**Kick-off: single-speed overhead stirrer for thin liquids**

Teaching and works laboratories mix water-thin batches for hours at a time. They want a plain stirrer that hangs on the stand they already own. We plan 3,000 a year, at a factory cost of no more than 75 dollars each.

What it must do:
- Deliver at least 20 W to the stirring shaft at 1,350 to 1,750 rpm, on 120 V, 60 Hz, from an earthed NEMA 5-15 outlet.
- Run eight hours without a break in a 40 °C room with the shaft pointing down, and last 3,000 hours. Service must take a technician five minutes without opening it.
- Start unaided in water. After overheating, stay off until someone switches it off and on again.

What it must fit:
- Stirring shafts are 5/16 inch (7.94 mm) and must go in at least 20 mm. They come out for washing.
- Stand clamps take round bar of 12 to 13 mm, and need 40 mm of it. The stirring shaft must then hang at least 200 mm from the clamp's face, to clear large vessels.
- Pressing down on the head with 20 N must not make it sag.
- It is stored in a drawer bay of 350 x 150 x 120 mm, with the coiled cord in the next bay.
- It weighs at most 2.4 kg without the cord, since it is lifted onto the stand with one hand.

Safety and care:
- No opening may admit a 12 mm finger.
- Earth pin to case: 0.1 ohm at most.
- It is wiped with 70% ethanol, never immersed, and not used in flammable atmospheres.

We are a sheet-metal and turning shop that winds its own motors. We can't cast pure aluminium, and at this volume every new press tool has to earn its place.

# The design

**Which motor turns at 1,550 rpm for this money**

The speed band nearly picks the motor. On 60 Hz a four-pole induction motor has a field at 120 x 60 / 4 = 1800 rpm. With 14% slip it runs at 1550, the middle of the band. Two poles give 3600 and six give 1200, so both would need gearing. I aim for 25 W at the shaft, which is 25 / 162 rad/s = 0.154 N m.

A brush motor would be lighter, but it runs near 10,000 rpm, needs about 6:1 reduction, and would wear through its brushes well before 3,000 hours. A capacitor-run motor is the serious rival. At about 50% efficiency it would draw 50 W, against the 77 W I expect from a shaded-pole motor. It also needs a second winding and a capacitor. The cost aim decides for the shaded-pole motor, and I pay for that in heat and weight.

The stack is 30.5 mm long with a 44.5 mm bore. Each of the four poles carries 210 turns of 0.53 mm wire, all in series. At 30 V a pole the flux is 30 / (4.44 x 60 x 210) = 0.54 mWb. Over a neck of 15 x 30.5 mm that is 1.17 T, which the steel carries easily. At 1.3 A the wire runs at 5.9 A/mm². A closed copper ring of about 6 mm² section delays the flux in each pole's trailing tip. The air gap is 0.35 mm, and 0.4 mm wider under the leading tip.

The rotor cage would normally be cast aluminium, which we can't do. I use 14 copper bars of 4.5 mm, torch-brazed into notched copper end rings. The core is skewed by one bar pitch so that it starts from any position. Its holes are oblong, 5.2 x 4.9 mm, so a straight bar still passes through.

**Getting 52 W out**

The loss is 77 - 25 = 52 W. The bare motor, 84 mm across and 84.5 mm long, has about 0.033 m² of surface. In still air at 10 W/m²K it would rise 52 / 0.33 = 158 K, so it needs a fan. For a 10 K rise in the air I need 52 / (1.2 x 1005 x 10) = 0.0043 m³/s.

A shell of 101 mm slides over the motor from behind and leaves a 7.5 mm passage all round. The fan sits on the shaft's rear end. It draws air through 8 mm holes in the shell's floor and blows it forward along the motor, out through a windowed ring and an oblong vent. A second stream enters the rear shield through eight 10 mm holes and leaves past the coil ends. Four ribs on the motor's sleeve bear the shell.

**A frame without castings**

Cast end frames would need patterns and boring. I use pressed cups of 1 mm steel instead, front and rear, drawn in the same tools; the rear one is only pierced further. Both fit a rolled and welded sleeve of 82 mm bore, whose lips are staked over their corners. The stator is ground to 82.08 mm for a press fit. Two #8-32 through bolts draw the cups against the stack.

Two pressed cups won't hold two bearing bores in line, so ball bearings in fixed seats are out. Each bearing is a porous bronze ball of 16 mm that swivels in a cone pressed into its cup, held by a six-legged spring. Felt round each ball holds 4 ml of oil. A nylon tube leads to it from a hole in the frame's side, opposite the support rod, so a technician can lay the head down and oil it without opening anything; the rear hole lies under the shell's vent. Fibre washers carry the rotor's weight onto the ball's end face, and shims set the end play to 0.3 mm.

**Holding the stirring shaft**

A three-jaw drill chuck covers a range that nobody needs. A plain bore with a set screw pushes the shaft off centre and scars it. I turn a collet from 5/8 inch hexagon bar, with four jaws slit into the body and a nut with a 15 degree cone. The jaws are bored 8.0 mm. A quarter turn past contact moves the nut 0.32 mm and closes them by 2 x 0.32 x tan 15° = 0.17 mm, to 7.83. The shaft enters 26.5 mm. Body and nut both have flats, so the tightening torque stays out of the motor.

**Hanging it, and putting it away**

A support bar fixed square to the body is the simplest. The stirrer would then measure about 314 x 175 x 106 mm, and 175 doesn't go into a 150 mm bay. So the rod is hinged. Turned parallel to the shaft, it leaves 308 x 131 x 106 mm.

The rod is 12.7 mm steel, 205 mm from pivot to tip, and the pivot lies 58 mm from the shaft. With 40 mm of full diameter in the clamp, the shaft hangs 58 + 205 - 2.5 - 40 = 220 mm away. The head weighs 27 N. With 20 N more on its far edge, the rod sees 27 x 0.22 + 20 x 0.27 = 11.3 N m at the clamp, which is 56 MPa over its 201 mm³.

At the hinge the moment is 27 x 0.058 + 20 x 0.108 = 3.7 N m. The rod's end is flattened to 5.1 mm and squeezed between two lugs by a 1/4-20 bolt. At 5 N m on the nut the bolt pulls 5 / (0.2 x 0.00635) = 3.9 kN. Two faces at 0.15 friction and 5 mm mean radius hold 5.9 N m. The lugs belong to a yoke of two bent strips, 13 x 2.5 mm in S355, under the nuts of the through bolts. A cast yoke would cost a pattern and machining.

**Mains parts**

The shell's rear is the air inlet, so switch, fuse and cord go into a sheet box welded under the shell. Live runs through a 1.6 A slow fuse, the toggle, a thermal protector on a coil, and the winding. The protector opens at 130 °C and holds itself open until the mains is switched off. The fuse clears short circuits only, so a stalled motor relies on the protector. Earth goes to a stud on the shell, with a lead on to the rear shield. Steel rivets in bare holes earth the cover.

**Making and assembling 3,000 a year**

Press tools go where the shape needs them: laminations, cups, oil caps, shell, box cover and the small copper and fibre rings. The flat and folded steel pieces are laser-cut and bent with no press tool of their own. Chuck, shaft and spacers are turned, the bearings sintered and the end insulators moulded. Switch, cord set, fuse holder, protector and fasteners are bought.

1. Weld ribs and vent ring to the sleeve, and the box to the shell; paint.
2. Fit bearing, felts, spring and caps to each shield; stake the front one into the sleeve.
3. Fit shading rings, insulators and liners, then wind, wedge and varnish. Press the stator in.
4. Braze the cage, press the core onto the shaft and grind it. Insert the rotor, close the rear shield, then bolt up with the yoke.
5. Fit the fan, thread the leads through the shell and slide it on.
6. Wire the box, rivet the cover, then add rod and chuck.

**Check against the brief**

- 20 W at 1,350 to 1,750 rpm: designed for 25 W at 1550; to be tested.
- Eight hours at 40 °C: missed at the upper end of my estimate. I put the winding at 100 to 130 °C, and the upper figure would just open the protector. So the fan must move more air; how much is to be worked out and then tested, and it costs some watts.
- 3,000 hours: to be tested. Oiling from outside: met; the five minutes are to be timed.
- Starting in water: to be tested. I estimate about 0.04 N m at standstill on a full 120 V, against 0.015 of friction.
- Staying off after overheating: met by the protector's type.
- Stirring shaft: met for depth, 26.5 mm. The jaws pinch it only near their tips, so its hold is to be tested.
- Clamp and reach: met, 12.7 mm bar and 220 mm.
- No sag under 20 N: missed until the hinge has a lock. I worked out 5.9 N m against 3.7; the friction, and the give of the yoke's thin strips, are to be tested. Oily faces at 0.1 would hold only 3.9, and a slip drops the head, so a removable pin must lock the hinge square. How it clears the bolt's head, stays in, and is kept while the rod is folded is to be worked out.
- Drawer: met, 308 x 131 x 106 mm without the cord, though folding the rod takes a spanner.
- Mass: missed, 2.75 kg against 2.4. An aluminium shell would save only about 0.18 kg, and the box could no longer be spot-welded to it. So shell, box and rod must all be aluminium: about 0.18 + 0.07 + 0.13 = 0.38 kg less makes 2.37. Whether an aluminium guard for the hot front, the hinge pin and the rivets fit into the 0.03 left is to be weighed. That costs riveted seams and a bolted earth stud, since a steel one can't be welded to aluminium. The rod must be flattened soft, then hardened and tested for cracks.
- 12 mm finger: met. The round holes are 8 mm, the vent is 6 mm wide, and the ring's windows are 9 by about 5. ISO 13857 asks for 5 mm behind such round holes. The blades run 6.7 mm behind the shell's outer face; a shell 2 mm shallower would leave only 4.7. I'll probe the inlets with a fingertip too. Behind an 8 mm slot it asks for 20, and the vent ends 11.4 mm from the fan; for a 6 mm slot 10 is enough, so the vent is that narrow, which takes about 5% off the air's way out. The stronger fan must make that up and keep both distances.
- Outlet: met, by a bought cord set with a 5-15P plug. Earth resistance: to be tested.
- Ethanol: paint and plating chosen for it; to be tested.
- Cost: not costed; parts, labour and tools, with the changes above, must be priced against the 75 dollars before release. The shaded-pole motor, the shared cup tools and the folded sheet serve it.

Three more weak spots remain open. The bare front of the motor gets too hot to hold, so the stirrer is handled by shell and rod. Hands at the chuck come close, so a ventilated guard must cover it but leave the front oil hole open and the rod free to fold; its shape is to be worked out, and its heat and the airflow are to be tested. Nothing seals the bearings against vapour, so the 3,000-hour test must run over a steaming vessel; if the oil suffers, the front cap needs a seal. The rotor's teeth average about 1.5 T across a pole, so the middle ones run higher. What that costs in current and heat must be worked out before the laminations' tool is ordered; narrower bar holes would widen the teeth.

**Hot front, slipping hinge**

The model that follows doesn't have four changes yet: the stronger fan, the aluminium parts, the front guard and the hinge pin. Those against burns and a dropped head hold up its release; cooling and weight must be settled before the shell's press tool is ordered.

design.py (build123d, millimetres) builds the pieces and their assembly, and ends with product, the parts list, where each made piece names the folder of its shop programs. Its other words: bodies: what moves as one, the first standing still; joins: how the copies of a body hold; joints: a tree, each at 0 in the pose drawn; after: joints that move first; holds_by: the pair that keeps a setting, or hand, or load; lifted: off the floor for this move; stops: copies that meet at the end of a range; order: each copy with the way it comes from, and how far; show: about six seconds of the product at work; comes_out: pulls right out; in_place: wound, tied or threaded where it sits; yearly: how many are made in a year; spec: the ratings, loads, sizes and flows of such a product; harnesses: wires and cables with their ends, holds and runs, cut to length; fills: oil, gas, sand, potting or vacuum in a vessel, not drawn. Part 1 of 2:

FILE: design.py
"""Overhead stirrer: a fan-cooled four-pole shaded-pole motor with a collet chuck, on a hinged support rod."""
from math import asin, atan2, cos, degrees, hypot, radians, sin, sqrt, tan

from build123d import *

# Places are in the motor's frame: X across, Y up, Z along the shaft from the front shield's face.

SHEET, BEND_R = 1, 0.8  # sleeve, shields, shell, fan and box

# Stator and winding, sized for 25 W at 1550 rpm
POLES, STACK, STATOR_BORE, AIR_GAP = 4, 30.5, 44.5, 0.35
VOLTS, AMPS, HERTZ, RPM, TURNS, WIRE = 120, 1.3, 60, 1550, 210, 0.53
STEP_ANGLE, STEP_DEPTH = 24, 0.4  # a wider gap under each pole's leading tip helps the shading ring
LEAD_IN_L, LEAD_IN = 1.5, 0.3  # on the stator and the shaft
NECK, POLE_TIP, SLOT_MOUTH, SLOT_BACK, NEEDLE_LANE = 15, (20, 17.9), 3, 27.5, 2.4
HALF_SLOT = [POLE_TIP, (26.5, NECK / 2), (32.7, NECK / 2)]
SLOT, SLOT_RADII = [*HALF_SLOT, (SLOT_BACK, SLOT_BACK), *[(y, x) for x, y in HALF_SLOT[::-1]]], [1, 1, 27, 1, 1]
SADDLE, INSULATOR_BORE, INSULATOR_D, FENCE_T, FENCE_W, DRAFT = 3, 49, 79, 1.3, 12, 0.75
LINER_T, LINER_L, LINER_LEAD, WEDGE_T, WEDGE_WING = 0.25, STACK + 2 * SADDLE, 0.5, 0.35, 7
COIL_IN, COIL_OUT, COIL_END = INSULATOR_BORE / 2 + FENCE_T, 31.9, 15
SHADE_ANGLE, SHADE_FLOOR, SHADE_TOOTH, SHADE_L, SHADE_BAR, SHADE_T = 27, 24.2, 5, STACK + 1.6, 3, 2
SHADE_SET_T, DOVETAIL, DOVETAIL_X = 1.6, 18, 22  # each ring is peened down to the bore's curve and spreads in its notches
SHADE_BLANK_Z = sqrt(SHADE_FLOOR**2 - (SHADE_TOOTH / 2 + SHADE_BAR)**2) - SHADE_FLOOR - SHADE_T  # the flat ring lands on its outer edges
SHADE_CUTBACK = 1.5  # the shoe ends behind the ring, so that no flux leaks past it to the next pole
PROTECTOR, TAIL_R, TAIL_Y = (15, 4, 7), (COIL_IN + COIL_OUT) / 2, NECK / 2

# Motor frame
MOTOR_D, SKIRT, SHIELD_R = 84, 27, 3
FRAME_BORE, MOTOR_L = MOTOR_D - 2 * SHEET, 2 * SKIRT + STACK
STATOR_D, SHIELD_D = FRAME_BORE + 0.08, FRAME_BORE
LIPS = [(start + half, wide) for start, wide in ((57, 50), (142, 5)) for half in (0, 180)]  # degrees round the sleeve
LIP_FOLD = 60
LIP_L = radians(LIP_FOLD) * (SHIELD_R + SHEET / 2)
OILER_D, OILER_Z = 4.5, 6
TUBE_D, TUBE_BORE, TUBE_HOLE, TUBE_IN, TUBE_L = 5, 3, 4.9, 14.3, 26.5  # from each oil hole to the felt
AIR_D, AIR_CIRCLE, AIR_ANGLES = 10, 30.5, (30, 60, 90, 120, 150, 210, 300, 330)  # air enters the rear shield's face
OUTLET_Z, OUTLET_ANGLES = 14, [22.5 + 45 * k for k in range(8)]  # and leaves past the coil ends, under the shell
GROMMET_D, LEAD_HOLE, LEAD_Z, LEAD_NOTCH = 6, 6.2, -66, 11
TAPE_Z = -MOTOR_L / 2 - LINER_L / 2 - COIL_END - 1.6  # the leads are taped down on two coil ends, behind the insulator's wall
LEAD_NOTCH_L = SKIRT - MOTOR_L - LEAD_Z + LEAD_NOTCH / 2
STUD_X, STUD_D, STUD_PITCH, STUD_HOLE, STUD_L = 35.5, 4.17, 0.794, 4.5, 95.25  # #8-32 UNC x 3 3/4
STUD_NUT_AF, STUD_NUT_H = 8.7, 6
CAP_D, CAP_H, CAP_T, CAP_R, CAP_FLANGE, CAP_HOLE = 32, 10, 0.8, 2, 46, 15
RIVET_CIRCLE, RIVET_ANGLE, RIVET_D, RIVET_HOLE, RIVET_GRIP = 20, 72, 2, 2.1, SHEET + 2 * CAP_T

# Rotor and bearings
BORE = 7.94  # 5/16 inch: bearings and the chuck's motor end
SHAFT_D, ROTOR_D = BORE - 0.03, STATOR_BORE - 2 * AIR_GAP
KNURL_D, KNURL_L, CORE_BORE = 8, 20, 7.95  # the core slips over the journal and is pressed onto the knurl
BARS, BAR_D, BAR_L, BAR_CHAMFER, BAR_HOLE, BAR_CIRCLE = 14, 4.5, 42, 0.4, (5.2, 4.9), 18.7
SKEW = 360 / BARS  # one bar's pitch, so that it starts from any position and runs up past a third of its speed
BAR_R = BAR_CIRCLE * (1 + cos(radians(SKEW / 2))) / 2  # a straight bar is a chord of its skewed hole
BAR_TILT = degrees(atan2(BAR_CIRCLE * sin(radians(SKEW / 2)), STACK / 2))
END_RING_BORE, END_RING_D, END_RING_T, BAR_NOTCH, NOTCH_FLOOR = 18, 43, 2, 5.3, 16.3
END_RING_Z = [side * (STACK / 2 + layer * END_RING_T) for side in (1, -1) for layer in (0.5, 1.5)]
BALL_D, BALL_L, BALL_Z, BAND_D, BAND_L = 16, 11, -4, 15.8, 5.6
SOCKET_ANGLE, SOCKET_H, SOCKET_HOLE, OIL_HOLES, OIL_HOLE, OIL_CIRCLE = 35, 3, 10, 3, 4, 12.5
SPRING_T, SPRING_BORE, SPRING_HUB, SPRING_REACH, SPRING_LEG = 0.4, 13.4, 17, 13, 2.5  # presses with about 25 N
SPRING_Z = BALL_Z - sqrt(BALL_D**2 - SPRING_BORE**2) / 2
WICK_D, WICK_BORE, WICK_T = CAP_D - 2 * CAP_T + 0.4, BAND_D - 0.5, 5  # two fill each cap, round the ball and the slinger
WICK_Z = [layer * (CAP_H - CAP_T) for layer in (0.25, 0.75)]
FEEDER_D, FEEDER_T = OIL_HOLE + 0.4, 3  # felt plugs carry oil back through the shield
WASHER_D, WASHER_BORE, WASHER_T, SLINGER_Z, END_PLAY = 14, SHAFT_D - 0.08, 1, 7.5, 0.3
THRUST_Z = BALL_Z - BALL_L / 2 - END_PLAY / 2 - WASHER_T
SHIM_T = 0.2  # none to three at each end set the play
SPACER_D, SPACER_BORE, SPACER_L = 12, 8.1, SKIRT + THRUST_Z - SHIM_T
FAN_Z, FAN_R, FAN_HUB, BLADES, BLADE_L, BLADE_W, BLADE_ANGLE, SPOKE, FAN_WASHER_T = -97, 44, 28, 6, 24, 13, 35, 6, 1
SPIGOT_D, SPIGOT_PITCH, SPIGOT_L, SPIGOT_FLAT, SPIGOT_RELIEF, SPIGOT_ROOT = 5, 0.8, 10, 2, 1.3, 3.8  # M5
SHAFT_TIP, SHAFT_FLAT, SHAFT_FLAT_L, SHAFT_CHAMFER = 32, 2.9, 16, 0.7

# Shell and vent ring
SHELL_D, SHELL_L, SHELL_R, SHELL_Z = 101, 95, 8, -112  # deep enough to keep the blades over 5 behind the inlets
VENT_L, VENT_W, VENT_Z = 29, 6, -73  # a wider slot would have to end further from the fan
INLET_D, INLET_ROWS = 8, ((37, 20), (26.5, 14), (16, 8))  # radius and count; they keep a fingertip off the fan
SCREW_Z, SCREW_D, SCREW_L, SCREW_HOLE, CLINCH_HOLE = -39, 4, 6, 4.5, 5.4  # M4
RING_Z, RING_T, RING_D, LEG_W, LEG_X = -24, 1.5, SHELL_D - 2 * SHEET - 0.4, 12, 49
RIB_ANGLES, RIB_Z, RIB_H, RIB_LEAD = (45, 135, 225, 315), -73, (SHELL_D - MOTOR_D) / 2 - SHEET, 3  # fins that bear the shell and stop the ring
TAB_L, TAB_H, TAB_PLAY = 6, 0.8, 0.2  # each stands in a slot over the stator
WINDOW_PAIRS, WINDOWS = 16, ((47, 6, 9), (45.5, 4.5, 4))  # radius, height and width; the wide ones are open at the rim

# Chuck
CHUCK_Z, CHUCK_AF, BODY_HEX, BODY_L = 14.5, 15.875, 11.5, 44  # 5/8 inch hexagon bar
THREAD_D, THREAD_PITCH, THREAD_RELIEF, THREAD_END = 12.7, 1.27, 2, 31  # 1/2-20 UNF
JAWS, JAW_D, JAW_ROOT, CONE_Z, CONE_ANGLE, SLIT = 4, 11, 21, 41.5, 15, 0.8
JAW_BORE, JAW_MOUTH, JAW_LEAD, JAW_DEPTH = 8, 9, 30, CHUCK_Z + BODY_L - SHAFT_TIP  # takes a 5/16 inch stirring shaft
CHUCK_NIP = 90  # degrees past contact: the nut's cone springs the jaws shut by 0.17
SET_SCREW_D, SET_SCREW_L, SET_SCREW_ANGLE = 4, 5, 240
NUT_Z, NUT_HEX, NUT_L, NOSE_D, NOSE_TIP, NOSE_R = 16.5, 14, 31.5, 15.6, 14, 1.5
NUT_BORE, NUT_THREAD, NUT_MOUTH, NUT_LEAD = 11.4, 17, 8.4, 0.5

# Yoke and rod
YOKE_T, YOKE_W, YOKE_IN, YOKE_BEND, YOKE_ARC = 2.5, 13, 43, 2.5, (22, 76)  # the arc's ends, in degrees below the studs
PIVOT_Y, PIVOT_Z, LUG_END = -58, -YOKE_BEND - YOKE_W / 2, -70
BOLT_D, BOLT_PITCH, BOLT_L, BOLT_NECK, BOLT_SQUARE = 6.35, 1.27, 19.05, 3, 6.8  # 1/4-20 UNC
LOCK_WASHER_T, PIVOT_NUT_AF, PIVOT_NUT_H = 1.6, 11.1, 5.6
ROD_D, ROD_L, ROD_CHAMFER, ROD_HOLE = 12.7, 205, 2.5, 6.5  # 1/2 inch; fits a bosshead for rod 12
NECK_SINK = 10.5  # clears the bolt's square neck
SWING = [-22.5, 150]  # from the sleeve to the box
EYE_T, EYE_W, EYE_END, EYE_FLAT, EYE_RAMP = 0.4 * ROD_D, 19.5, 9.5, 13.5, 1.2 * ROD_D
HEEL_X, HEEL_W = 17, 22.5  # the eye's shoulder meets the sleeve before the rod reaches the chuck

# Switch box; heights from the cover's underside
AXIS_H, BOX_Z, BOX_L, BOX_W, BOX_H = 80, -73, 64, 42, 37
LAP, FLANGE, FLANGE_ANGLE = 11, 7.5, 42
SPOT_X, SPOT_H, SPOT_D, SPOT_DEPTH = 25, (12, 26), 4.5, 0.15  # dents that the spot welder leaves
COVER_L, COVER_W, COVER_H, COVER_T, COVER_R, COVER_CORNER = 66.4, 44.6, 3.6, 0.8, 2.4, 3.2
STRAP_W, STRAP_H, STRAP_PLAY = 38, 21, 0.2
POP_X, POP_H, POP_D, POP_HOLE, POP_GRIP = 12.5, 14, 3.2, 3.3, 2 * SHEET + STRAP_PLAY
SWITCH_H, SWITCH_TURN = 17, 135
PLATE_D, PLATE_T, KEY_WASHER_T, SWITCH_NUT_H = 26.5, 0.8, 0.5, 2.5
PRONG_R, PRONG_ROOT, PRONG_W = 10.1, 11.9, 3
BUSH_D, BUSH_OUT, LEVER_Z, LEVER_L, THROW = 12, 6.5, 4.5, 12.5, 26
CASE, TAG_X, TAG_L = (22, 12, 12.5), 6, 5
TAG_Z = -SHEET - CASE[2] - TAG_L
PLUG_L, CORD_D, CORD_HOLE, CORD_FLATS = 42, 6.2, 11.1, 10  # cord entry
ENTRY_H, ENTRY_X = 13, 8.5  # cord and fuse holder side by side
FUSE_HOLE, FUSE_FLATS, FUSE_BODY, FUSE_TAG, FUSE_TAG_Y = 12.7, 12, 24, 5, -4.5
HANK_R, HANK_PITCH, TIE_W, TIE_T = 45, CORD_D + 0.1, 13, 1.2
HANK_PASSES = [(across * HANK_PITCH, TIE_T + up * HANK_PITCH) for up in (0.5, 1.5, 2.5) for across in (-0.5, 0.5)]
EARTH_Z, EARTH_ANGLE, BOND_X, BOND_Y = -87.5, -5, -15, -27  # earth studs in the box and on the rear shield
EARTH_L, BOND_L, EARTH_FOOT, TERMINAL_T, STAR_T, EARTH_NUT_H = 12, 8, 1, 0.8, 0.8, 3.2  # M4
EARTH_TIER = TERMINAL_T + STAR_T + EARTH_NUT_H  # each ring terminal has its own washer and nut

LEAN = 7.3
MOTOR = Pos(0, 0, COVER_R) * Rot(0, LEAN, 0) * Pos(COVER_R - BOX_Z - COVER_W / 2, 0, AXIS_H - COVER_R) * Plane.YZ.location
ENDS = [MOTOR, MOTOR * Pos(0, 0, -MOTOR_L) * Rot(0, 180, 0)]
MIDDLE = MOTOR * Pos(0, 0, -MOTOR_L / 2)
POLE = [MIDDLE * Rot(0, 0, 90 + 360 / POLES * k) for k in range(POLES)]
SHAFT = MOTOR * Rot(0, 0, SET_SCREW_ANGLE)
CHUCK = SHAFT * Pos(0, 0, CHUCK_Z) * Rot(0, 0, -90)
SIDES = [MOTOR * Pos(0, 0, SCREW_Z) * Rot(0, angle, 0) for angle in (-90, 90)]
RIB = [MOTOR * Rot(0, 0, angle) * Pos(MOTOR_D / 2, 0, RIB_Z) for angle in RIB_ANGLES]
BAR = [MIDDLE * place * Rot(-BAR_TILT, 0, 0) for place in PolarLocations(BAR_R, BARS)]
INSIDE = Pos(0, 0, -SHEET) * Rot(0, 180, 0)  # a shield's inner face
BOX = MOTOR * Pos(0, -AXIS_H, BOX_Z)
POPS = [BOX * Rot(0, angle, 0) * Pos(POP_X, POP_H, BOX_W / 2) for angle in (0, 180)]
SWITCH = BOX * Pos(-BOX_L / 2, SWITCH_H, 0) * Rot(0, -90, 0) * Rot(0, 0, SWITCH_TURN)
LEVER = SWITCH * Pos(0, 0, LEVER_Z) * Rot(0, -THROW / 2, 0)
ENTRY, FUSE = [BOX * Pos(BOX_L / 2, ENTRY_H, z) * Rot(0, 90, 0) for z in (ENTRY_X, -ENTRY_X)]
EARTH = MOTOR * Rot(0, 0, EARTH_ANGLE) * Pos(0, -SHELL_D / 2, EARTH_Z) * Rot(90, 0, 0)
BOND = ENDS[1] * Pos(BOND_X, BOND_Y)
EARTH_SEATS = [stud * Pos(0, 0, EARTH_FOOT + TERMINAL_T) for stud in (EARTH, EARTH * Pos(0, 0, EARTH_TIER), BOND)]
GUARD = MIDDLE * Pos(0, COIL_OUT + PROTECTOR[1] / 2, -LINER_L / 2 - COIL_END / 2)
PIVOT = MOTOR * Pos(0, PIVOT_Y, PIVOT_Z) * Rot(0, 90, 0)
LUG_FACE = EYE_T / 2 + YOKE_T
ROD_DIP = degrees(asin(PIVOT.position.Z / hypot(ROD_L - ROD_CHAMFER, ROD_D / 2)) - atan2(ROD_D / 2, ROD_L - ROD_CHAMFER))
ROD = PIVOT * Rot(0, 0, 180 - LEAN + ROD_DIP)
HANK = Pos(-122, 214) * Rot(0, 0, -25)
PLUG = Pos(61, 107, 11) * Rot(0, 0, -20) * Rot(90, -90, 0)

UP, DOWN = (Align.CENTER, Align.CENTER, Align.MIN), (Align.CENTER, Align.CENTER, Align.MAX)


def strip(points, radii, thickness):
    """Section of bent sheet: one face runs through the points, and the metal lies to its right."""
    with BuildSketch() as section:
        with BuildLine():
            FilletPolyline(points, radius=radii)
            offset(amount=thickness, side=Side.RIGHT)
        make_face()
    return section.sketch


def hexagon(across_flats, height, bore=0):
    """Hexagon with a flat toward +Y and its corners turned off at 30 degrees."""
    flat, corner = across_flats / 2, 0.6 * across_flats
    rise = (corner - flat) * tan(radians(30))
    with BuildPart() as bar:
        with BuildSketch():
            RegularPolygon(flat, 6, major_radius=False)
        extrude(amount=height)
        with BuildSketch(Plane.XZ):
            Polygon((bore / 2, 0), (flat - 0.1, 0), (corner - 0.1, rise), (corner - 0.1, height - rise), (flat - 0.1, height), (bore / 2, height), align=None)
        revolve(axis=Axis.Z, mode=Mode.INTERSECT)
    return bar.part


def rivet_places(turn=RIVET_ANGLE):
    return PolarLocations(RIVET_CIRCLE, 4, turn)


def radial(z, *angles):
    """Places on the axis that look outward, for holes in a wall."""
    return Locations(*[Pos(0, 0, z) * Rot(0, 0, angle) * Rot(0, 90, 0) for angle in angles])


# ---- Stator

def slot_outline():
    with BuildSketch() as slot:
        with BuildLine():
            FilletPolyline(SLOT, radius=SLOT_RADII)
            Line(SLOT[-1], SLOT[0])
        make_face()
    return slot.sketch


def make_stator(stock=0):
    slot, depth = slot_outline(), SHADE_FLOOR - DOVETAIL_X
    with BuildSketch() as notches:
        with Locations((SHADE_FLOOR, 0)), GridLocations(0, SHADE_TOOTH + SHADE_BAR, 1, 2):
            Rectangle(3 * SHADE_T, SHADE_BAR + 0.15, align=(Align.MAX, Align.CENTER))
            Trapezoid(SHADE_BAR + 2 * depth * tan(radians(DOVETAIL)), depth, 90 - DOVETAIL, rotation=90, align=(Align.CENTER, Align.MIN))
        Circle(SHADE_FLOOR, mode=Mode.INTERSECT)
    with BuildPart() as stator:
        with BuildSketch():
            Circle(STATOR_D / 2 + stock)
            Circle(STATOR_BORE / 2, mode=Mode.SUBTRACT)
            with PolarLocations(0, POLES):
                add(slot, mode=Mode.SUBTRACT)
            with PolarLocations(STATOR_BORE / 2, POLES, 180 / POLES), Locations((0, 0), (0, -SHADE_CUTBACK)):
                Rectangle(10, SLOT_MOUTH, mode=Mode.SUBTRACT)
            with PolarLocations(0, POLES, SHADE_ANGLE):
                add(notches.sketch, mode=Mode.SUBTRACT)
            with GridLocations(2 * STUD_X, 0, 2, 1):
                Circle(STUD_HOLE / 2, mode=Mode.SUBTRACT)
        extrude(amount=STACK / 2, both=True)
        if not stock:
            front = stator.faces().sort_by(Axis.Z)[-1]
            chamfer(front.outer_wire().edges(), LEAD_IN, LEAD_IN_L, reference=front)
        for k in range(POLES):
            with BuildSketch(Plane.XZ.rotated((0, 0, 360 / POLES * (k - 0.5)))), Locations((STATOR_BORE / 2, 0)):
                Rectangle(2 * STEP_DEPTH, STACK)
            revolve(axis=Axis.Z, revolution_arc=STEP_ANGLE, mode=Mode.SUBTRACT)
    return stator.part


def make_shading_ring(peened=True):
    thickness = SHADE_FLOOR - DOVETAIL_X if peened else SHADE_T
    face = Plane.XY.offset(-thickness if peened else SHADE_BLANK_Z)
    with BuildPart() as ring:
        with BuildSketch(face):
            RectangleRounded(SHADE_TOOTH + 2 * SHADE_BAR, SHADE_L + 2 * SHADE_BAR, SHADE_BAR)
        extrude(amount=thickness, taper=-DOVETAIL * peened)
        with BuildSketch(face):
            RectangleRounded(SHADE_TOOTH, SHADE_L, SHADE_T / 2)
        extrude(amount=thickness, taper=DOVETAIL * peened, mode=Mode.SUBTRACT)
        if peened:
            with BuildSketch(Plane.XZ), Locations((0, -SHADE_FLOOR)):
                Circle(SHADE_FLOOR)
                Circle(SHADE_FLOOR - SHADE_SET_T, mode=Mode.SUBTRACT)
            extrude(amount=SHADE_L, both=True, mode=Mode.INTERSECT)
    return ring.part


def liner_section():
    return strip(SLOT[::-1], SLOT_RADII, LINER_T)


def make_slot_liner():
    with BuildPart() as liner:
        with BuildSketch():
            add(liner_section())
        extrude(amount=LINER_L / 2, both=True)
    return liner.part


def wedge_section():
    """A shallow V over the slot's mouth that laps both ends of the liner."""
    shoe = (Vector(HALF_SLOT[1]) - POLE_TIP).normalized()
    tip = Vector(POLE_TIP) + shoe.rotate(Axis.Z, 90) * LINER_T
    ridge = tip - shoe * (tip.X - tip.Y) / (shoe.X - shoe.Y)
    wing = ridge + shoe * WEDGE_WING
    return strip([wing, ridge, (wing.Y, wing.X)], SLOT_MOUTH, WEDGE_T)


def make_slot_wedge():
    with BuildPart() as wedge:
        with BuildSketch():
            add(wedge_section())
        extrude(amount=LINER_L / 2, both=True)
    return wedge.part


def make_end_insulator():
    bore, top, lean = INSULATOR_BORE / 2, SADDLE + COIL_END, COIL_END * tan(radians(DRAFT))
    slot = slot_outline()
    with BuildPart() as insulator:
        with BuildSketch(Plane.XZ):  # its inner wall keeps the turns off the shading rings and the rotor
            Polygon((bore, 0), (INSULATOR_D / 2, 0), (INSULATOR_D / 2, SADDLE), (COIL_IN, SADDLE), (COIL_IN - lean, top), (bore + lean, top), (bore, SADDLE), align=None)
        revolve(axis=Axis.Z)
        with BuildSketch():
            with PolarLocations(0, POLES):
                add(slot)
            with PolarLocations(STUD_X, 2):
                Circle(STUD_HOLE / 2)
        extrude(amount=SADDLE, mode=Mode.SUBTRACT)
        saddle = insulator.faces().filter_by(Plane.XY).sort_by(Axis.Z)[1]
        chamfer(saddle.inner_wires().filter_by(lambda wire: len(wire.edges()) > 1).edges(), LINER_LEAD)
        for angle in (45, 135):
            with BuildSketch(Plane.XZ.rotated((0, 0, angle))):  # ways for the winding needle
                Trapezoid(SLOT_MOUTH + 1, top, 91.5, align=(Align.CENTER, Align.MIN))
            extrude(amount=TAIL_R, both=True, mode=Mode.SUBTRACT)
        with BuildSketch(Plane.XY.offset(SADDLE)), PolarLocations(COIL_OUT + FENCE_T / 2, 2):  # fences before the through bolts
            Rectangle(FENCE_T, FENCE_W)
        extrude(amount=COIL_END, taper=DRAFT)
    return insulator.part


def make_field_coil():
    room, lane = slot_outline() - liner_section() - wedge_section(), NEEDLE_LANE / sqrt(2)
    with BuildPart() as coil:
        with BuildSketch():
            add(room.faces().sort_by(SortBy.AREA)[-1])
            mirror(about=Plane.XZ)
            Polygon((lane, 0), (lane + 40, -40), (lane + 40, 40), align=None, mode=Mode.INTERSECT)  # its half of each slot
        extrude(amount=LINER_L / 2 + COIL_END, both=True)
        with Locations(*[(TAIL_R, 0, side * (LINER_L + COIL_END) / 2) for side in (1, -1)]):
            Box(COIL_OUT - COIL_IN, NECK + 4, COIL_END)
        with BuildSketch(Plane.YZ):
            RectangleRounded(NECK + 2 * COIL_END + 2, LINER_L + 2 * COIL_END, COIL_END)
            RectangleRounded(NECK + 1, LINER_L, LINER_T, mode=Mode.SUBTRACT)
        extrude(amount=MOTOR_D / 2, mode=Mode.INTERSECT)
    return coil.part


# ---- Frame and bearings

def make_sleeve(staked=True):
    inner, edge = FRAME_BORE / 2, MOTOR_L / 2 - SHIELD_R
    with BuildPart() as sleeve:
        Cylinder(MOTOR_D / 2, edge, align=UP)
        Cylinder(inner, edge, align=UP, mode=Mode.SUBTRACT)
        for start, wide in LIPS:  # folded over the shield's corner
            with BuildSketch(Plane.XZ.rotated((0, 0, start))):
                if staked:
                    with BuildLine():
                        CenterArc((inner - SHIELD_R, edge), SHIELD_R, 0, LIP_FOLD)
                        offset(amount=SHEET, side=Side.RIGHT)
                    make_face()
                else:
                    with Locations((inner, edge)):
                        Rectangle(SHEET, LIP_L, align=Align.MIN)
            revolve(axis=Axis.Z, revolution_arc=wide)
        with radial(MOTOR_L / 2 - OILER_Z, 90):
            Cylinder(OILER_D / 2, MOTOR_D, align=UP, mode=Mode.SUBTRACT)
        mirror(about=Plane.XY)
        with radial(MOTOR_L / 2 + LEAD_Z, 270):
            Cylinder(LEAD_HOLE / 2, MOTOR_D, align=UP, mode=Mode.SUBTRACT)
        with radial(OUTLET_Z - MOTOR_L / 2, *OUTLET_ANGLES):
            Cylinder(AIR_D / 2, MOTOR_D, align=UP, mode=Mode.SUBTRACT)
        with radial(0, *RIB_ANGLES):
            Box(TAB_L + TAB_PLAY, RING_T + TAB_PLAY, MOTOR_D, align=UP, mode=Mode.SUBTRACT)
    return sleeve.part


def shield_pressing(skirt=SKIRT):
    """A cup with a cone in its floor that the bearing's ball seats in."""
    slope = radians(SOCKET_ANGLE)
    cone = [((BALL_D / 2 + SHEET - (z - BALL_Z) * sin(slope)) / cos(slope), z) for z in (SOCKET_H, 0)]
    with BuildPart() as cup:
        with BuildSketch(Plane.XZ):
            add(strip([(0, SOCKET_H), *cone, (SHIELD_D / 2, 0), (SHIELD_D / 2, -skirt)], [2 * SHEET, SHEET, SHIELD_R], SHEET))
        revolve(axis=Axis.Z)
    return cup.part


def shield_holes():
    """Diameter and places of the holes in both shields' faces."""
    return [(SOCKET_HOLE, Locations((0, 0))), (OIL_HOLE, PolarLocations(OIL_CIRCLE, OIL_HOLES)), (RIVET_HOLE, rivet_places()), (STUD_HOLE, PolarLocations(STUD_X, 2))]


def air_places():
    return Locations(*[Rot(0, 0, angle) * Pos(AIR_CIRCLE, 0) for angle in AIR_ANGLES])


def make_end_shield():
    with BuildPart() as shield:
        add(shield_pressing())
        for d, places in shield_holes():
            with places:
                Hole(d / 2)
        with radial(-OILER_Z, 90):
            Cylinder(TUBE_HOLE / 2, MOTOR_D, align=UP, mode=Mode.SUBTRACT)
    return shield.part


def make_rear_shield():
    plain = make_end_shield()
    with BuildPart() as shield:
        add(plain)
        with air_places():
            Hole(AIR_D / 2)
        with radial(-OUTLET_Z, *OUTLET_ANGLES):
            Cylinder(AIR_D / 2, MOTOR_D, align=UP, mode=Mode.SUBTRACT)
        with BuildSketch(Plane.XZ), Locations((0, -SKIRT)):  # clears the lead grommet
            SlotOverall(2 * LEAD_NOTCH_L, LEAD_NOTCH, rotation=90)
        extrude(amount=MOTOR_D, mode=Mode.SUBTRACT)
    return shield.part


def make_oil_tube():
    with BuildPart() as tube:
        Cylinder(TUBE_D / 2, TUBE_L, align=UP)
        Hole(TUBE_BORE / 2)
    return tube.part


def cap_pressing():
    with BuildPart() as cup:
        with BuildSketch(Plane.XZ):
            add(strip([(0, CAP_H), (CAP_D / 2, CAP_H), (CAP_D / 2, CAP_T), (CAP_FLANGE / 2, CAP_T)], [CAP_R + CAP_T, CAP_R], CAP_T))
        revolve(axis=Axis.Z)
    return cup.part


def make_oil_cap(inner=False):
    with BuildPart() as cap:
        add(cap_pressing())
        Hole(CAP_HOLE / 2)
        with rivet_places(-RIVET_ANGLE if inner else RIVET_ANGLE):
            Hole(RIVET_HOLE / 2)
        if inner:
            with radial(OILER_Z - SHEET, 90):
                Cylinder(TUBE_HOLE / 2, CAP_D, align=UP, mode=Mode.SUBTRACT)
    return cap.part


def make_bearing(bore=BORE):
    with BuildPart() as bearing:
        Sphere(BALL_D / 2)
        Cylinder(BAND_D / 2, BALL_L, mode=Mode.INTERSECT)
        Cylinder(BAND_D / 2, BAND_L)
        Hole(bore / 2)
    return bearing.part


def make_bearing_spring():
    height = SPRING_Z + SHEET + CAP_H - CAP_T  # from the ball to the inner cap's floor
    leg = strip([(SPRING_HUB / 2 - 1, SPRING_T), (SPRING_HUB / 2 + 0.5, SPRING_T), (SPRING_REACH, height)], 4 * SPRING_T, SPRING_T)
    with BuildPart() as spring:
        Cylinder(SPRING_HUB / 2, SPRING_T, align=UP)
        for angle in range(0, 360, 60):
            with BuildSketch(Plane.XZ.rotated((0, 0, angle))):
                add(leg)
            extrude(amount=SPRING_LEG / 2, both=True)
        Hole(SPRING_BORE / 2)
    return spring.part


def make_wick():
    with BuildPart() as wick:
        Cylinder(WICK_D / 2, WICK_T, align=UP)
        Hole(WICK_BORE / 2)
    return wick.part


def make_feeder_wick():
    with BuildPart() as wick:
        Cylinder(FEEDER_D / 2, FEEDER_T, align=UP)
    return wick.part


def make_fibre_washer():
    with BuildPart() as washer:
        Cylinder(WASHER_D / 2, WASHER_T, align=UP)
        Hole(WASHER_BORE / 2)
    return washer.part


# ---- Rotor

def skewed_holes():
    with BuildSketch(Plane.XY.offset(-STACK / 2)) as section, Locations((BAR_CIRCLE, 0)):
        SlotOverall(*BAR_HOLE)
    hole = Solid.extrude_linear_with_rotation(section.sketch.face(), (0, 0, -STACK / 2), (0, 0, STACK), SKEW)
    return [Rot(0, 0, 360 / BARS * k - SKEW / 2) * hole for k in range(BARS)]


def make_rotor_core(bore=CORE_BORE, outside=ROTOR_D):
    holes = skewed_holes()
    with BuildPart() as core:
        Cylinder(outside / 2, STACK)
        Hole(bore / 2)
        add(holes, mode=Mode.SUBTRACT)
    return core.part


def make_end_ring():
    with BuildPart() as ring:
        with BuildSketch():
            Circle(END_RING_D / 2)
            Circle(END_RING_BORE / 2, mode=Mode.SUBTRACT)
            with PolarLocations(NOTCH_FLOOR + BAR_NOTCH, BARS):
                SlotOverall(2 * BAR_NOTCH, BAR_NOTCH, mode=Mode.SUBTRACT)
        extrude(amount=END_RING_T)
    return ring.part


def make_rotor_bar():
    with BuildPart() as bar:
        Cylinder(BAR_D / 2, BAR_L)
        chamfer(bar.edges().filter_by(GeomType.CIRCLE), BAR_CHAMFER)
    return bar.part


def make_shaft():
    with BuildPart() as shaft:
        with Locations((0, 0, FAN_Z)):
            Cylinder(SHAFT_D / 2, SHAFT_TIP - FAN_Z, align=UP)
            Cylinder(SPIGOT_D / 2, SPIGOT_L, align=DOWN)
        rims = shaft.edges().filter_by(GeomType.CIRCLE).sort_by(Axis.Z)
        chamfer([rims[0], rims[-1]], SHAFT_CHAMFER)
        shoulder = shaft.faces().filter_by(Plane.XY).sort_by(Axis.Z)[1]
        chamfer(shoulder.outer_wire().edges(), LEAD_IN, LEAD_IN_L, reference=shoulder)
        with Locations((0, 0, -MOTOR_L / 2)):
            Cylinder(KNURL_D / 2, KNURL_L)
        with BuildSketch(Plane.XY.offset(FAN_Z - SHEET)):  # thread relief behind the fan's seat
            Circle(SPIGOT_D)
            Circle(SPIGOT_ROOT / 2, mode=Mode.SUBTRACT)
        extrude(amount=-SPIGOT_RELIEF, mode=Mode.SUBTRACT)
        for flat, top, length in ((SHAFT_FLAT, SHAFT_TIP, SHAFT_FLAT_L), (SPIGOT_FLAT, FAN_Z, SPIGOT_L)):
            with Locations((flat + 1, 0, top)):
                Box(2, SHAFT_D, length, align=DOWN, mode=Mode.SUBTRACT)
    return shaft.part


def make_spacer():
    with BuildPart() as spacer:
        Cylinder(SPACER_D / 2, SPACER_L, align=UP)
        Hole(SPACER_BORE / 2)
    return spacer.part


def make_fan():
    root, pitch = SPOKE / 2 + 1, radians(BLADE_ANGLE)
    blade = strip([(0, SHEET), (root, SHEET), (root + BLADE_W * cos(pitch), SHEET - BLADE_W * sin(pitch))], BEND_R + SHEET, SHEET)
    with BuildPart() as fan:
        with BuildSketch():
            Circle(FAN_HUB / 2)
            with PolarLocations(FAN_R / 2, BLADES):
                Rectangle(FAN_R, SPOKE)
            Circle(SPIGOT_D / 2 + 0.1, mode=Mode.SUBTRACT)
            with Locations((SPIGOT_FLAT + 0.1, 0)):  # the flat that drives it
                Rectangle(2, SPIGOT_D, align=(Align.MIN, Align.CENTER))
        extrude(amount=SHEET)
        for k in range(BLADES):
            with BuildSketch(Plane.YZ.rotated((0, 0, 360 / BLADES * k)).offset(FAN_R - BLADE_L / 2)):
                add(blade)
            extrude(amount=BLADE_L / 2, both=True)
    return fan.part


# ---- Shell

def shell_pressing():
    with BuildPart() as cup:
        with BuildSketch(Plane.XZ):
            add(strip([(SHELL_D / 2, SHELL_L), (SHELL_D / 2, 0), (0, 0)], SHELL_R, SHEET))
        revolve(axis=Axis.Z)
    return cup.part


def make_shell():
    with BuildPart() as shell:
        add(shell_pressing())
        for radius, count in INLET_ROWS:
            with PolarLocations(radius, count):
                Hole(INLET_D / 2)
        with BuildSketch(Plane.XZ), Locations((0, VENT_Z - SHELL_Z)):
            SlotOverall(VENT_L, VENT_W, rotation=90)
        extrude(amount=-SHELL_D, mode=Mode.SUBTRACT)
        with Locations(Location((0, 0, LEAD_Z - SHELL_Z), (90, 0, 0))):
            Cylinder(LEAD_HOLE / 2, SHELL_D, align=UP, mode=Mode.SUBTRACT)
        with Locations(Location((0, 0, SCREW_Z - SHELL_Z), (0, 90, 0))):
            Hole(SCREW_HOLE / 2)
    return shell.part


def make_vent_ring():
    hole = SCREW_Z - RING_Z
    root = LEG_X - BEND_R - RING_T - 1
    with BuildPart() as ring:
        with BuildSketch():
            Circle(RING_D / 2)
            Circle(MOTOR_D / 2 + 0.15, mode=Mode.SUBTRACT)
            for k in range(2, WINDOW_PAIRS - 1):  # wide and narrow in turn, none beside the legs
                radius, height, width = WINDOWS[k % 2]
                with PolarLocations(radius, 2, 180 / WINDOW_PAIRS * k):
                    Rectangle(height, width, mode=Mode.SUBTRACT)
            with PolarLocations(root + 3, 2):
                Rectangle(6, LEG_W + 2 * RING_T, mode=Mode.SUBTRACT)
        extrude(amount=RING_T)
        for angle in (0, 180):  # legs for the shell screws
            with BuildSketch(Plane.XZ.rotated((0, 0, angle))):
                add(strip([(root, RING_T), (LEG_X, RING_T), (LEG_X, hole - LEG_W / 2)], BEND_R + RING_T, RING_T))
            extrude(amount=LEG_W / 2, both=True)
        with Locations(Location((0, 0, hole), (0, 90, 0))):
            Hole(CLINCH_HOLE / 2)
    return ring.part


def make_rib():
    with BuildPart() as rib:
        with BuildSketch() as outline:
            Rectangle(RIB_H, RING_Z - RIB_Z, align=Align.MIN)
            chamfer(outline.vertices().group_by(Axis.X)[-1], RIB_LEAD)
            with Locations((0, -MOTOR_L / 2 - RIB_Z)):
                Rectangle(2 * TAB_H, TAB_L)
        extrude(amount=RING_T)
    return rib.part


# ---- Chuck

def cone_radius(z):
    """The jaws' cone and the nut's, at z along the body."""
    return JAW_D / 2 - (z - CONE_Z) * tan(radians(CONE_ANGLE))


def nut_cone_z(d):
    return CONE_Z - NUT_Z + (JAW_D - d) / 2 / tan(radians(CONE_ANGLE))


def make_chuck_body():
    jaw, crest, start = JAW_D / 2, THREAD_D / 2, BODY_HEX + THREAD_RELIEF
    with BuildPart() as body:
        add(hexagon(CHUCK_AF, BODY_HEX))
        with BuildSketch(Plane.XZ):
            Polygon((0, BODY_HEX), (jaw, BODY_HEX), (jaw, start), (crest, start), (crest, THREAD_END - crest + jaw), (jaw, THREAD_END),
                    (jaw, CONE_Z), (cone_radius(BODY_L), BODY_L), (0, BODY_L), align=None)
        revolve(axis=Axis.Z)
        Hole(BORE / 2)
        with Locations((0, 0, BODY_L)):
            CounterSinkHole(JAW_BORE / 2, JAW_MOUTH / 2, JAW_DEPTH, 2 * JAW_LEAD)
        with Locations((0, 0, JAW_ROOT)), PolarLocations(0, JAWS // 2, 0, 180):
            Box(CHUCK_AF, SLIT, BODY_L, align=UP, mode=Mode.SUBTRACT)
        with Locations(Location((0, 0, BODY_HEX / 2), (-90, 0, 0))):
            Cylinder(SET_SCREW_D / 2, CHUCK_AF, align=UP, mode=Mode.SUBTRACT)
    return body.part


def make_chuck_nut():
    with BuildPart() as nut:
        add(hexagon(CHUCK_AF, NUT_HEX))
        with Locations((0, 0, NUT_HEX)):
            Cone(NOSE_D / 2, NOSE_TIP / 2, NUT_L - NUT_HEX, align=UP)
        fillet(nut.edges().sort_by(Axis.Z)[-1], NOSE_R)
        with BuildSketch(Plane.XZ):
            Polygon((0, 0), (THREAD_D / 2, 0), (THREAD_D / 2, NUT_THREAD), (NUT_BORE / 2, NUT_THREAD), (NUT_BORE / 2, nut_cone_z(NUT_BORE)),
                    (NUT_MOUTH / 2, nut_cone_z(NUT_MOUTH)), (NUT_MOUTH / 2, NUT_L - NUT_LEAD), (NUT_MOUTH / 2 + NUT_LEAD, NUT_L), (0, NUT_L), align=None)
        revolve(axis=Axis.Z, mode=Mode.SUBTRACT)
    return nut.part


# ---- Yoke and rod

def make_far_yoke(drilled=True):
    start, end = map(radians, YOKE_ARC)
    corner = Vector(YOKE_IN / cos((end - start) / 2), 0).rotate(Axis.Z, -sum(YOKE_ARC) / 2)
    lug = [(EYE_T / 2, LUG_END), (EYE_T / 2, (EYE_T / 2 * cos(end) - YOKE_IN) / sin(end))]
    with BuildPart() as yoke:
        with BuildSketch(Plane.XY.offset(PIVOT_Z)):
            add(strip([*lug, corner, (YOKE_IN, -YOKE_IN * tan(start / 2)), (YOKE_IN, YOKE_W / 2)], [YOKE_BEND + YOKE_T, YOKE_IN, 3], YOKE_T))
        extrude(amount=YOKE_W / 2, both=True)
        corners = yoke.edges().filter_by(Axis.X).group_by(Axis.Y)
        fillet([*corners[0], corners[-1].sort_by(Axis.Z)[0]], 3)
        with BuildSketch(Plane.XZ):  # the ear, under the stud's nut
            add(strip([(YOKE_IN, PIVOT_Z), (YOKE_IN, 0), (STUD_X - 6, 0)], YOKE_BEND, YOKE_T))
        extrude(amount=YOKE_W / 2, both=True)
        fillet(yoke.edges(Select.LAST).filter_by(Axis.Z).group_by(Axis.X)[0], 5)
        if drilled:
            with Locations((STUD_X, 0)):
                Hole(STUD_HOLE / 2)
        with Locations((0, PIVOT_Y, PIVOT_Z)):
            Box(4 * LUG_FACE, BOLT_SQUARE, BOLT_SQUARE, mode=Mode.SUBTRACT)
    return yoke.part


def make_near_yoke(drilled=True):
    return mirror(make_far_yoke(drilled), Plane.YZ)


def eye_outline():
    """The trimmed edge of the rod's flattened end."""
    neck, half = EYE_FLAT + EYE_RAMP, ROD_D / 2 + 0.1
    side = [(neck + 1, half), (neck - 4, half), (HEEL_X, HEEL_W / 2), (-EYE_END, EYE_W / 2)]
    with BuildLine() as edge:
        FilletPolyline(*side, *[(x, -y) for x, y in side[::-1]], radius=[10, 10, 9, 9, 10, 10])
    return edge.wire()


def make_rod():
    outline, spread = eye_outline(), 1.96 * ROD_D
    with BuildPart() as rod:
        with BuildSketch(Plane.YZ.offset(EYE_FLAT)):
            RectangleRounded(spread, EYE_T, 0.1)
        with BuildSketch(Plane.YZ.offset(EYE_FLAT + EYE_RAMP)):
            RectangleRounded(ROD_D - 0.1, ROD_D - 0.1, ROD_D / 2 - 0.1)
        loft(ruled=True)
        extrude(rod.faces().sort_by(Axis.X)[0], EYE_FLAT + EYE_END + 1)
        with BuildSketch():
            make_face([*outline.edges(), Edge.make_line(outline @ 0, outline @ 1)])
        extrude(amount=ROD_D, both=True, mode=Mode.INTERSECT)
        with BuildSketch(Plane.YZ.offset(EYE_FLAT + EYE_RAMP)):
            Circle(ROD_D / 2)
        extrude(amount=ROD_L - EYE_FLAT - EYE_RAMP)
        chamfer(rod.edges().sort_by(Axis.X)[-1], ROD_CHAMFER)
        with Locations(Location((0, 0, -EYE_T / 2), (180, 0, 0))):
            CounterSinkHole(ROD_HOLE / 2, NECK_SINK / 2, counter_sink_angle=90)
    return rod.part


# ---- Switch box

def make_box_side(welded=True):
    with BuildPart() as side:
        with BuildSketch():
            with Locations((0, (BOX_H + COVER_R) / 2)):
                Rectangle(BOX_L - 2 * SHEET, BOX_H - COVER_R)
            with Locations((0, AXIS_H)):
                Circle(SHELL_D / 2 + 0.5, mode=Mode.SUBTRACT)
            with Locations((POP_X, POP_H)):
                Circle(POP_HOLE / 2, mode=Mode.SUBTRACT)
        extrude(amount=SHEET)
        if welded:
            with Locations(*[(x, h, SHEET) for x in (-SPOT_X, SPOT_X) for h in SPOT_H]):
                Hole(SPOT_D / 2, SPOT_DEPTH)
    return side.part


def box_wall():
    """A wall with two laps for the sides and a flange that lies on the shell."""
    half, outer, slope = BOX_W / 2 - SHEET, BEND_R + SHEET, radians(FLANGE_ANGLE)
    knee = AXIS_H - (SHELL_D / 2 - (BOX_L / 2 - SHEET) * sin(slope)) / cos(slope)
    with BuildPart() as wall:
        with BuildSketch(Plane.XZ.offset(-(BOX_H + COVER_R) / 2)):
            with Locations((0, LAP)):
                RectangleRounded(2 * half, 2 * LAP, outer)
            offset(amount=-SHEET, mode=Mode.SUBTRACT)
            Rectangle(2 * half, 2 * LAP, mode=Mode.INTERSECT)
        extrude(amount=(BOX_H - COVER_R) / 2, both=True)
        chamfer(wall.edges().filter_by(Axis.X).group_by(Axis.Z)[-1].group_by(Axis.Y)[-1], 6)
        with BuildSketch(Plane.YZ):
            add(strip([(BOX_H, SHEET), (knee, SHEET), (knee + FLANGE * sin(slope), SHEET - FLANGE * cos(slope))], outer, SHEET))
        extrude(amount=half - outer - 0.5, both=True)
        fillet(wall.edges().filter_by(lambda e: abs(e.length - SHEET) < 0.01).group_by(Axis.Y)[-1], 2)
    return wall.part


def keyed_hole():
    """Takes the switch's bush, with a tongue in its keyway."""
    with BuildSketch() as hole:
        Circle(BUSH_D / 2 + 0.1)
        with Locations((BUSH_D / 2, 0)):
            Rectangle(1.4, 1.6, mode=Mode.SUBTRACT)
    return hole.sketch


def make_switch_wall():
    hole = keyed_hole()
    with BuildPart() as wall:
        add(box_wall())
        with BuildSketch(), Locations(Location((0, SWITCH_H), 180 - SWITCH_TURN)):
            add(hole)
            with PolarLocations(PRONG_R, 2, 90):  # for the plate's prongs
                Rectangle(PRONG_W + 0.4, PRONG_W + 0.4)
        extrude(amount=SHEET, mode=Mode.SUBTRACT)
    return wall.part


def make_cord_wall():
    with BuildPart() as wall:
        add(box_wall())
        for x, d, flats in ((ENTRY_X, CORD_HOLE, CORD_FLATS), (-ENTRY_X, FUSE_HOLE, FUSE_FLATS)):
            with BuildSketch(), Locations((x, ENTRY_H)):
                Circle(d / 2)
                Rectangle(2 * d, flats, mode=Mode.INTERSECT)
            extrude(amount=SHEET, mode=Mode.SUBTRACT)
    return wall.part


def make_cover():
    with BuildPart() as cover:
        with BuildSketch():
            RectangleRounded(COVER_L, COVER_W, COVER_CORNER)
        extrude(amount=COVER_H)
        fillet(cover.edges().group_by(Axis.Z)[0], COVER_R)
        offset(amount=-COVER_T, openings=cover.faces().sort_by(Axis.Z)[-1])
    return cover.part


def make_cover_strap():
    half, top = BOX_W / 2 - SHEET - STRAP_PLAY, STRAP_H - COVER_T
    with BuildPart() as strap:
        with BuildSketch(Plane.YZ):
            add(strip([(half, top), (half, 0), (-half, 0), (-half, top)], BEND_R + SHEET, SHEET))
        extrude(amount=STRAP_W / 2, both=True)
        fillet(strap.edges().filter_by(Axis.Y).group_by(Axis.Z)[-1], 3)
        with PolarLocations(0, 2), Locations(Location((POP_X, -half, POP_H - COVER_T), (90, 0, 0))):
            Hole(POP_HOLE / 2, 2 * SHEET)
    return strap.part


def make_switch_plate():
    with BuildPart() as plate:
        with BuildSketch():
            Circle(PLATE_D / 2)
            Circle(BUSH_D / 2 + 0.1, mode=Mode.SUBTRACT)
            with PolarLocations(PRONG_ROOT, 2, 90):
                Rectangle(4.5, 4.6, align=(Align.MAX, Align.CENTER), mode=Mode.SUBTRACT)
        extrude(amount=PLATE_T)
        for angle in (90, 270):  # lanced prongs key it to the wall
            with BuildSketch(Plane.XZ.rotated((0, 0, angle))):
                add(strip([(PRONG_R, -2), (PRONG_R, PLATE_T), (PRONG_ROOT, PLATE_T)], 1.5 * PLATE_T, PLATE_T))
            extrude(amount=PRONG_W / 2, both=True)
    return plate.part


def make_key_washer():
    with BuildPart() as washer:
        with BuildSketch():
            Rectangle(PLATE_D, 8)
            Circle(PLATE_D / 2 - 1, mode=Mode.INTERSECT)
            Circle(8.3)
            add(keyed_hole(), mode=Mode.SUBTRACT)
        extrude(amount=KEY_WASHER_T)
    return washer.part


# ---- Bought parts

def make_switch_body():
    with BuildPart() as switch:
        with Locations((0, 0, -SHEET)):
            Cylinder(BUSH_D / 2, BUSH_OUT + SHEET, align=UP)
            Box(*CASE, align=DOWN)
        chamfer(switch.edges().sort_by(Axis.Z)[-1], 0.6)
        with Locations((0, 0, -SHEET - CASE[2])), GridLocations(2 * TAG_X, 0, 2, 1):
            Box(0.8, 4, TAG_L, align=DOWN)
        with Locations((BUSH_D / 2, 0, -SHEET)):
            Box(1.8, 1.9, BUSH_OUT + SHEET, align=UP, mode=Mode.SUBTRACT)
        Cylinder(3.45, BUSH_OUT, align=UP, mode=Mode.SUBTRACT)
    return switch.part


def make_switch_lever():
    with BuildPart() as lever:
        Sphere(3.4)
        Cone(1.6, 2.95, LEVER_L, align=UP)
        with Locations((0, 0, LEVER_L)):
            Sphere(3)
    return lever.part


def make_dome_screw(d, length, head_d, head_h, slot=0, neck=0):
    with BuildPart() as screw:
        with BuildSketch(Plane.XZ):
            with BuildLine():
                Polyline((0, head_h), (0, -length), (0.4 * d, -length), (d / 2, 0.1 * d - length), (d / 2, 0), (head_d / 2, 0), (head_d / 2, 0.5))
                TangentArc((0, head_h), (head_d / 2, 0.5), tangent=(1, 0))
            make_face()
        revolve(axis=Axis.Z)
        if slot:
            with Locations((0, 0, head_h)):
                Box(head_d, slot, head_h, mode=Mode.SUBTRACT)
        if neck:
            Box(d + 0.1, d + 0.1, neck, align=DOWN)
    return screw.part


def make_lock_nut(across_flats, flats_h, height, d):
    with BuildPart() as nut:
        add(hexagon(across_flats, flats_h))
        Cylinder(across_flats / 2 - 0.25, height, align=UP)
        fillet(nut.edges().sort_by(Axis.Z)[-1], 1)
        Hole(d / 2)
    return nut.part


def make_washer(bore, outside, thickness):
    with BuildPart() as washer:
        Cylinder(outside / 2, thickness, align=UP)
        Hole(bore / 2)
    return washer.part

def make_clinch_nut():
    with BuildPart() as nut:
        Cylinder(3.95, 2, align=UP)
        Cylinder(CLINCH_HOLE / 2, 0.9, align=DOWN)
        Hole(SCREW_D / 2)
    return nut.part


def make_set_screw():
    with BuildPart() as screw:
        Cylinder(SET_SCREW_D / 2, SET_SCREW_L, align=DOWN)
        chamfer(screw.edges().sort_by(Axis.Z)[0], 0.45)
        with BuildSketch():
            RegularPolygon(1, 6, major_radius=False)
        extrude(amount=-1.6, mode=Mode.SUBTRACT)
    return screw.part


def make_cap_rivet():
    with BuildPart() as rivet:
        with Locations((0, 0, -0.68)):
            Sphere(1.88)
        split(bisect_by=Plane.XY)
        Cylinder(RIVET_D / 2, RIVET_GRIP / 2, align=DOWN)
        mirror(about=Plane.XY.offset(-RIVET_GRIP / 2))
    return rivet.part


def make_blind_rivet():
    tail = -POP_GRIP - POP_D
    with BuildPart() as rivet:
        with BuildSketch(Plane.XZ):
            with BuildLine():
                Polyline((3.35, 0.45), (3.35, 0), (POP_D / 2, 0), (POP_D / 2, -POP_GRIP), (2.3, -POP_GRIP), (1.7, tail), (1, tail), (1, 1.3))
                ThreePointArc((1, 1.3), (2.15, 1.05), (3.35, 0.45))
            make_face()
        revolve(axis=Axis.Z)
    return rivet.part


def make_rivet_mandrel():
    with BuildPart() as mandrel:
        with Locations((0, 0, -POP_GRIP - POP_D)):
            Cylinder(1, POP_GRIP + POP_D + 0.4, align=UP)
            Cylinder(0.46 * POP_D, 0.4 * POP_D, align=DOWN)
        fillet(mandrel.edges().group_by(Axis.Z)[0], POP_D / 4)
    return mandrel.part


def make_weld_stud(length):
    with BuildPart() as stud:
        Cylinder(2.75, EARTH_FOOT, align=UP)
        Cylinder(2, length, align=UP)
    return stud.part


def make_grommet():
    with BuildPart() as grommet:
        with Locations((0, 0, 0), (0, 0, -3)):
            Cylinder(GROMMET_D / 2 + 1.5, 1.5, align=UP)
        fillet(grommet.edges().filter_by(GeomType.CIRCLE), 0.6)
        Cylinder(GROMMET_D / 2, 1.5, align=DOWN)
        Hole(2)
    return grommet.part


def make_cord_bush():
    hole = CORD_HOLE / 2
    with BuildPart() as bush:
        with BuildSketch(Plane.XZ):
            Polygon((0, 0), (0, -9), (hole - 0.9, -9), (hole + 0.5, -SHEET - 0.1), (hole - 0.1, -SHEET - 0.1), (hole - 0.1, 0), align=None)
        revolve(axis=Axis.Z)
        Box(20, CORD_FLATS - 0.2, 20, mode=Mode.INTERSECT)
        Cylinder(7, 6, align=UP)
        fillet(bush.edges().sort_by(Axis.Z)[-1], 0.8)
        Hole(CORD_D / 2 - 0.1)
    return bush.part


def make_fuse_holder():
    hole = FUSE_HOLE / 2
    with BuildPart() as holder:
        with BuildSketch(Plane.XZ):
            Polygon((0, 0), (0, -FUSE_BODY), (5.3, -FUSE_BODY), (5.3, -8), (hole + 0.4, -SHEET - 0.1), (hole - 0.1, -SHEET - 0.1), (hole - 0.1, 0), align=None)
        revolve(axis=Axis.Z)
        Box(20, FUSE_FLATS - 0.2, 2 * FUSE_BODY, mode=Mode.INTERSECT)
        Cylinder(7.5, 2.5, align=UP)
        Cylinder(5.5, 9, align=UP)
        with Locations((0, 0, 9)):
            Box(12, 1.2, 3, mode=Mode.SUBTRACT)
        with Locations((0, 0, -FUSE_BODY), (0, FUSE_TAG_Y, -FUSE_BODY)):
            Box(3, 0.5, FUSE_TAG, align=DOWN)
    return holder.part


def make_cord_strap():
    with BuildPart() as strap:
        with BuildSketch(Plane.YZ):
            RectangleRounded(2 * HANK_PITCH + 2 * TIE_T, 3 * HANK_PITCH + 2 * TIE_T, HANK_PITCH / 2 + TIE_T, align=(Align.CENTER, Align.MIN))
            offset(amount=-TIE_T, mode=Mode.SUBTRACT)
        extrude(amount=TIE_W / 2, both=True)
    return strap.part


def make_protector():
    with BuildPart() as protector:
        Box(*PROTECTOR)
        fillet(protector.edges().filter_by(Axis.X), 1)
    return protector.part


def make_plug_body():
    with BuildPart() as plug:
        for z, wide, high, corner in ((0, 24, 22, 7), (10, 24, 22, 7), (26, 16, 14, 5)):
            with BuildSketch(Plane.XY.offset(z)):
                RectangleRounded(wide, high, corner)
        loft(ruled=True)
        Cylinder(4.2, PLUG_L, align=UP)
        with Locations(*[(0, 0, z) for z in range(29, PLUG_L, 4)]):
            Cylinder(5.2, 2)
    return plug.part


def make_plug_pins():  # NEMA 5-15P
    with BuildPart() as pins:
        with BuildSketch(Plane.YZ.offset(-6.35), Plane.YZ.offset(6.35)):
            with Locations((5.2, -8.75)):
                Rectangle(6.35, 17.5)
            with Locations((5.2, -12)):
                Circle(1.6, mode=Mode.SUBTRACT)
        extrude(amount=0.76, both=True)
        chamfer(pins.edges().filter_by(Axis.X).group_by(Axis.Z)[0], 1.2)
        with Locations((0, -6.7)):
            Cylinder(2.38, 20.6, align=DOWN)
        fillet(pins.edges().sort_by(Axis.Z)[0], 1.9)
    return pins.part


if __name__ == "__main__":
    cap, inner_cap, wick, washer = make_oil_cap(), make_oil_cap(inner=True), make_wick(), make_fibre_washer()
    bearing, spring, spacer, rivet = make_bearing(), make_bearing_spring(), make_spacer(), make_cap_rivet()
    ring, liner, wedge, coil = make_shading_ring(), make_slot_liner(), make_slot_wedge(), make_field_coil()
    insulator, bar, end_ring = make_end_insulator(), make_rotor_bar(), make_end_ring()
    flip = Rot(180, 0, 0)
    assembly = Compound(children=[
        MIDDLE * make_sleeve(),  # Sleeve-1
        MIDDLE * make_stator(),  # Stator-1
        *[pole * Rot(0, 0, SHADE_ANGLE) * Plane.YZ.offset(SHADE_FLOOR).location * ring for pole in POLE],  # Shading ring
        *[end * Pos(0, 0, -SKIRT) * insulator for end in ENDS],  # End insulator
        *[pole * liner for pole in POLE],  # Slot liner
        *[pole * wedge for pole in POLE],  # Slot wedge
        *[pole * coil for pole in POLE],  # Field coil
        GUARD * make_protector(),  # Thermal protector-1
        ENDS[0] * make_end_shield(),  # End shield-1
        ENDS[1] * make_rear_shield(),  # Rear shield-1
        *[end * cap for end in ENDS],  # Oil cap
        *[end * INSIDE * inner_cap for end in ENDS],  # Inner oil cap
        *[end * Pos(0, TUBE_IN, -OILER_Z) * Rot(-90, 0, 0) * make_oil_tube() for end in ENDS],  # Oil tube
        *[end * side * Pos(0, 0, z - WICK_T / 2) * wick for end in ENDS for side in (INSIDE, Pos()) for z in WICK_Z],  # Wick
        *[end * place * Pos(0, 0, -(SHEET + FEEDER_T) / 2) * make_feeder_wick() for end in ENDS for place in PolarLocations(OIL_CIRCLE, OIL_HOLES)],  # Feeder wick
        *[end * place * Pos(0, 0, CAP_T) * rivet for end in ENDS for place in rivet_places()],  # Cap rivet
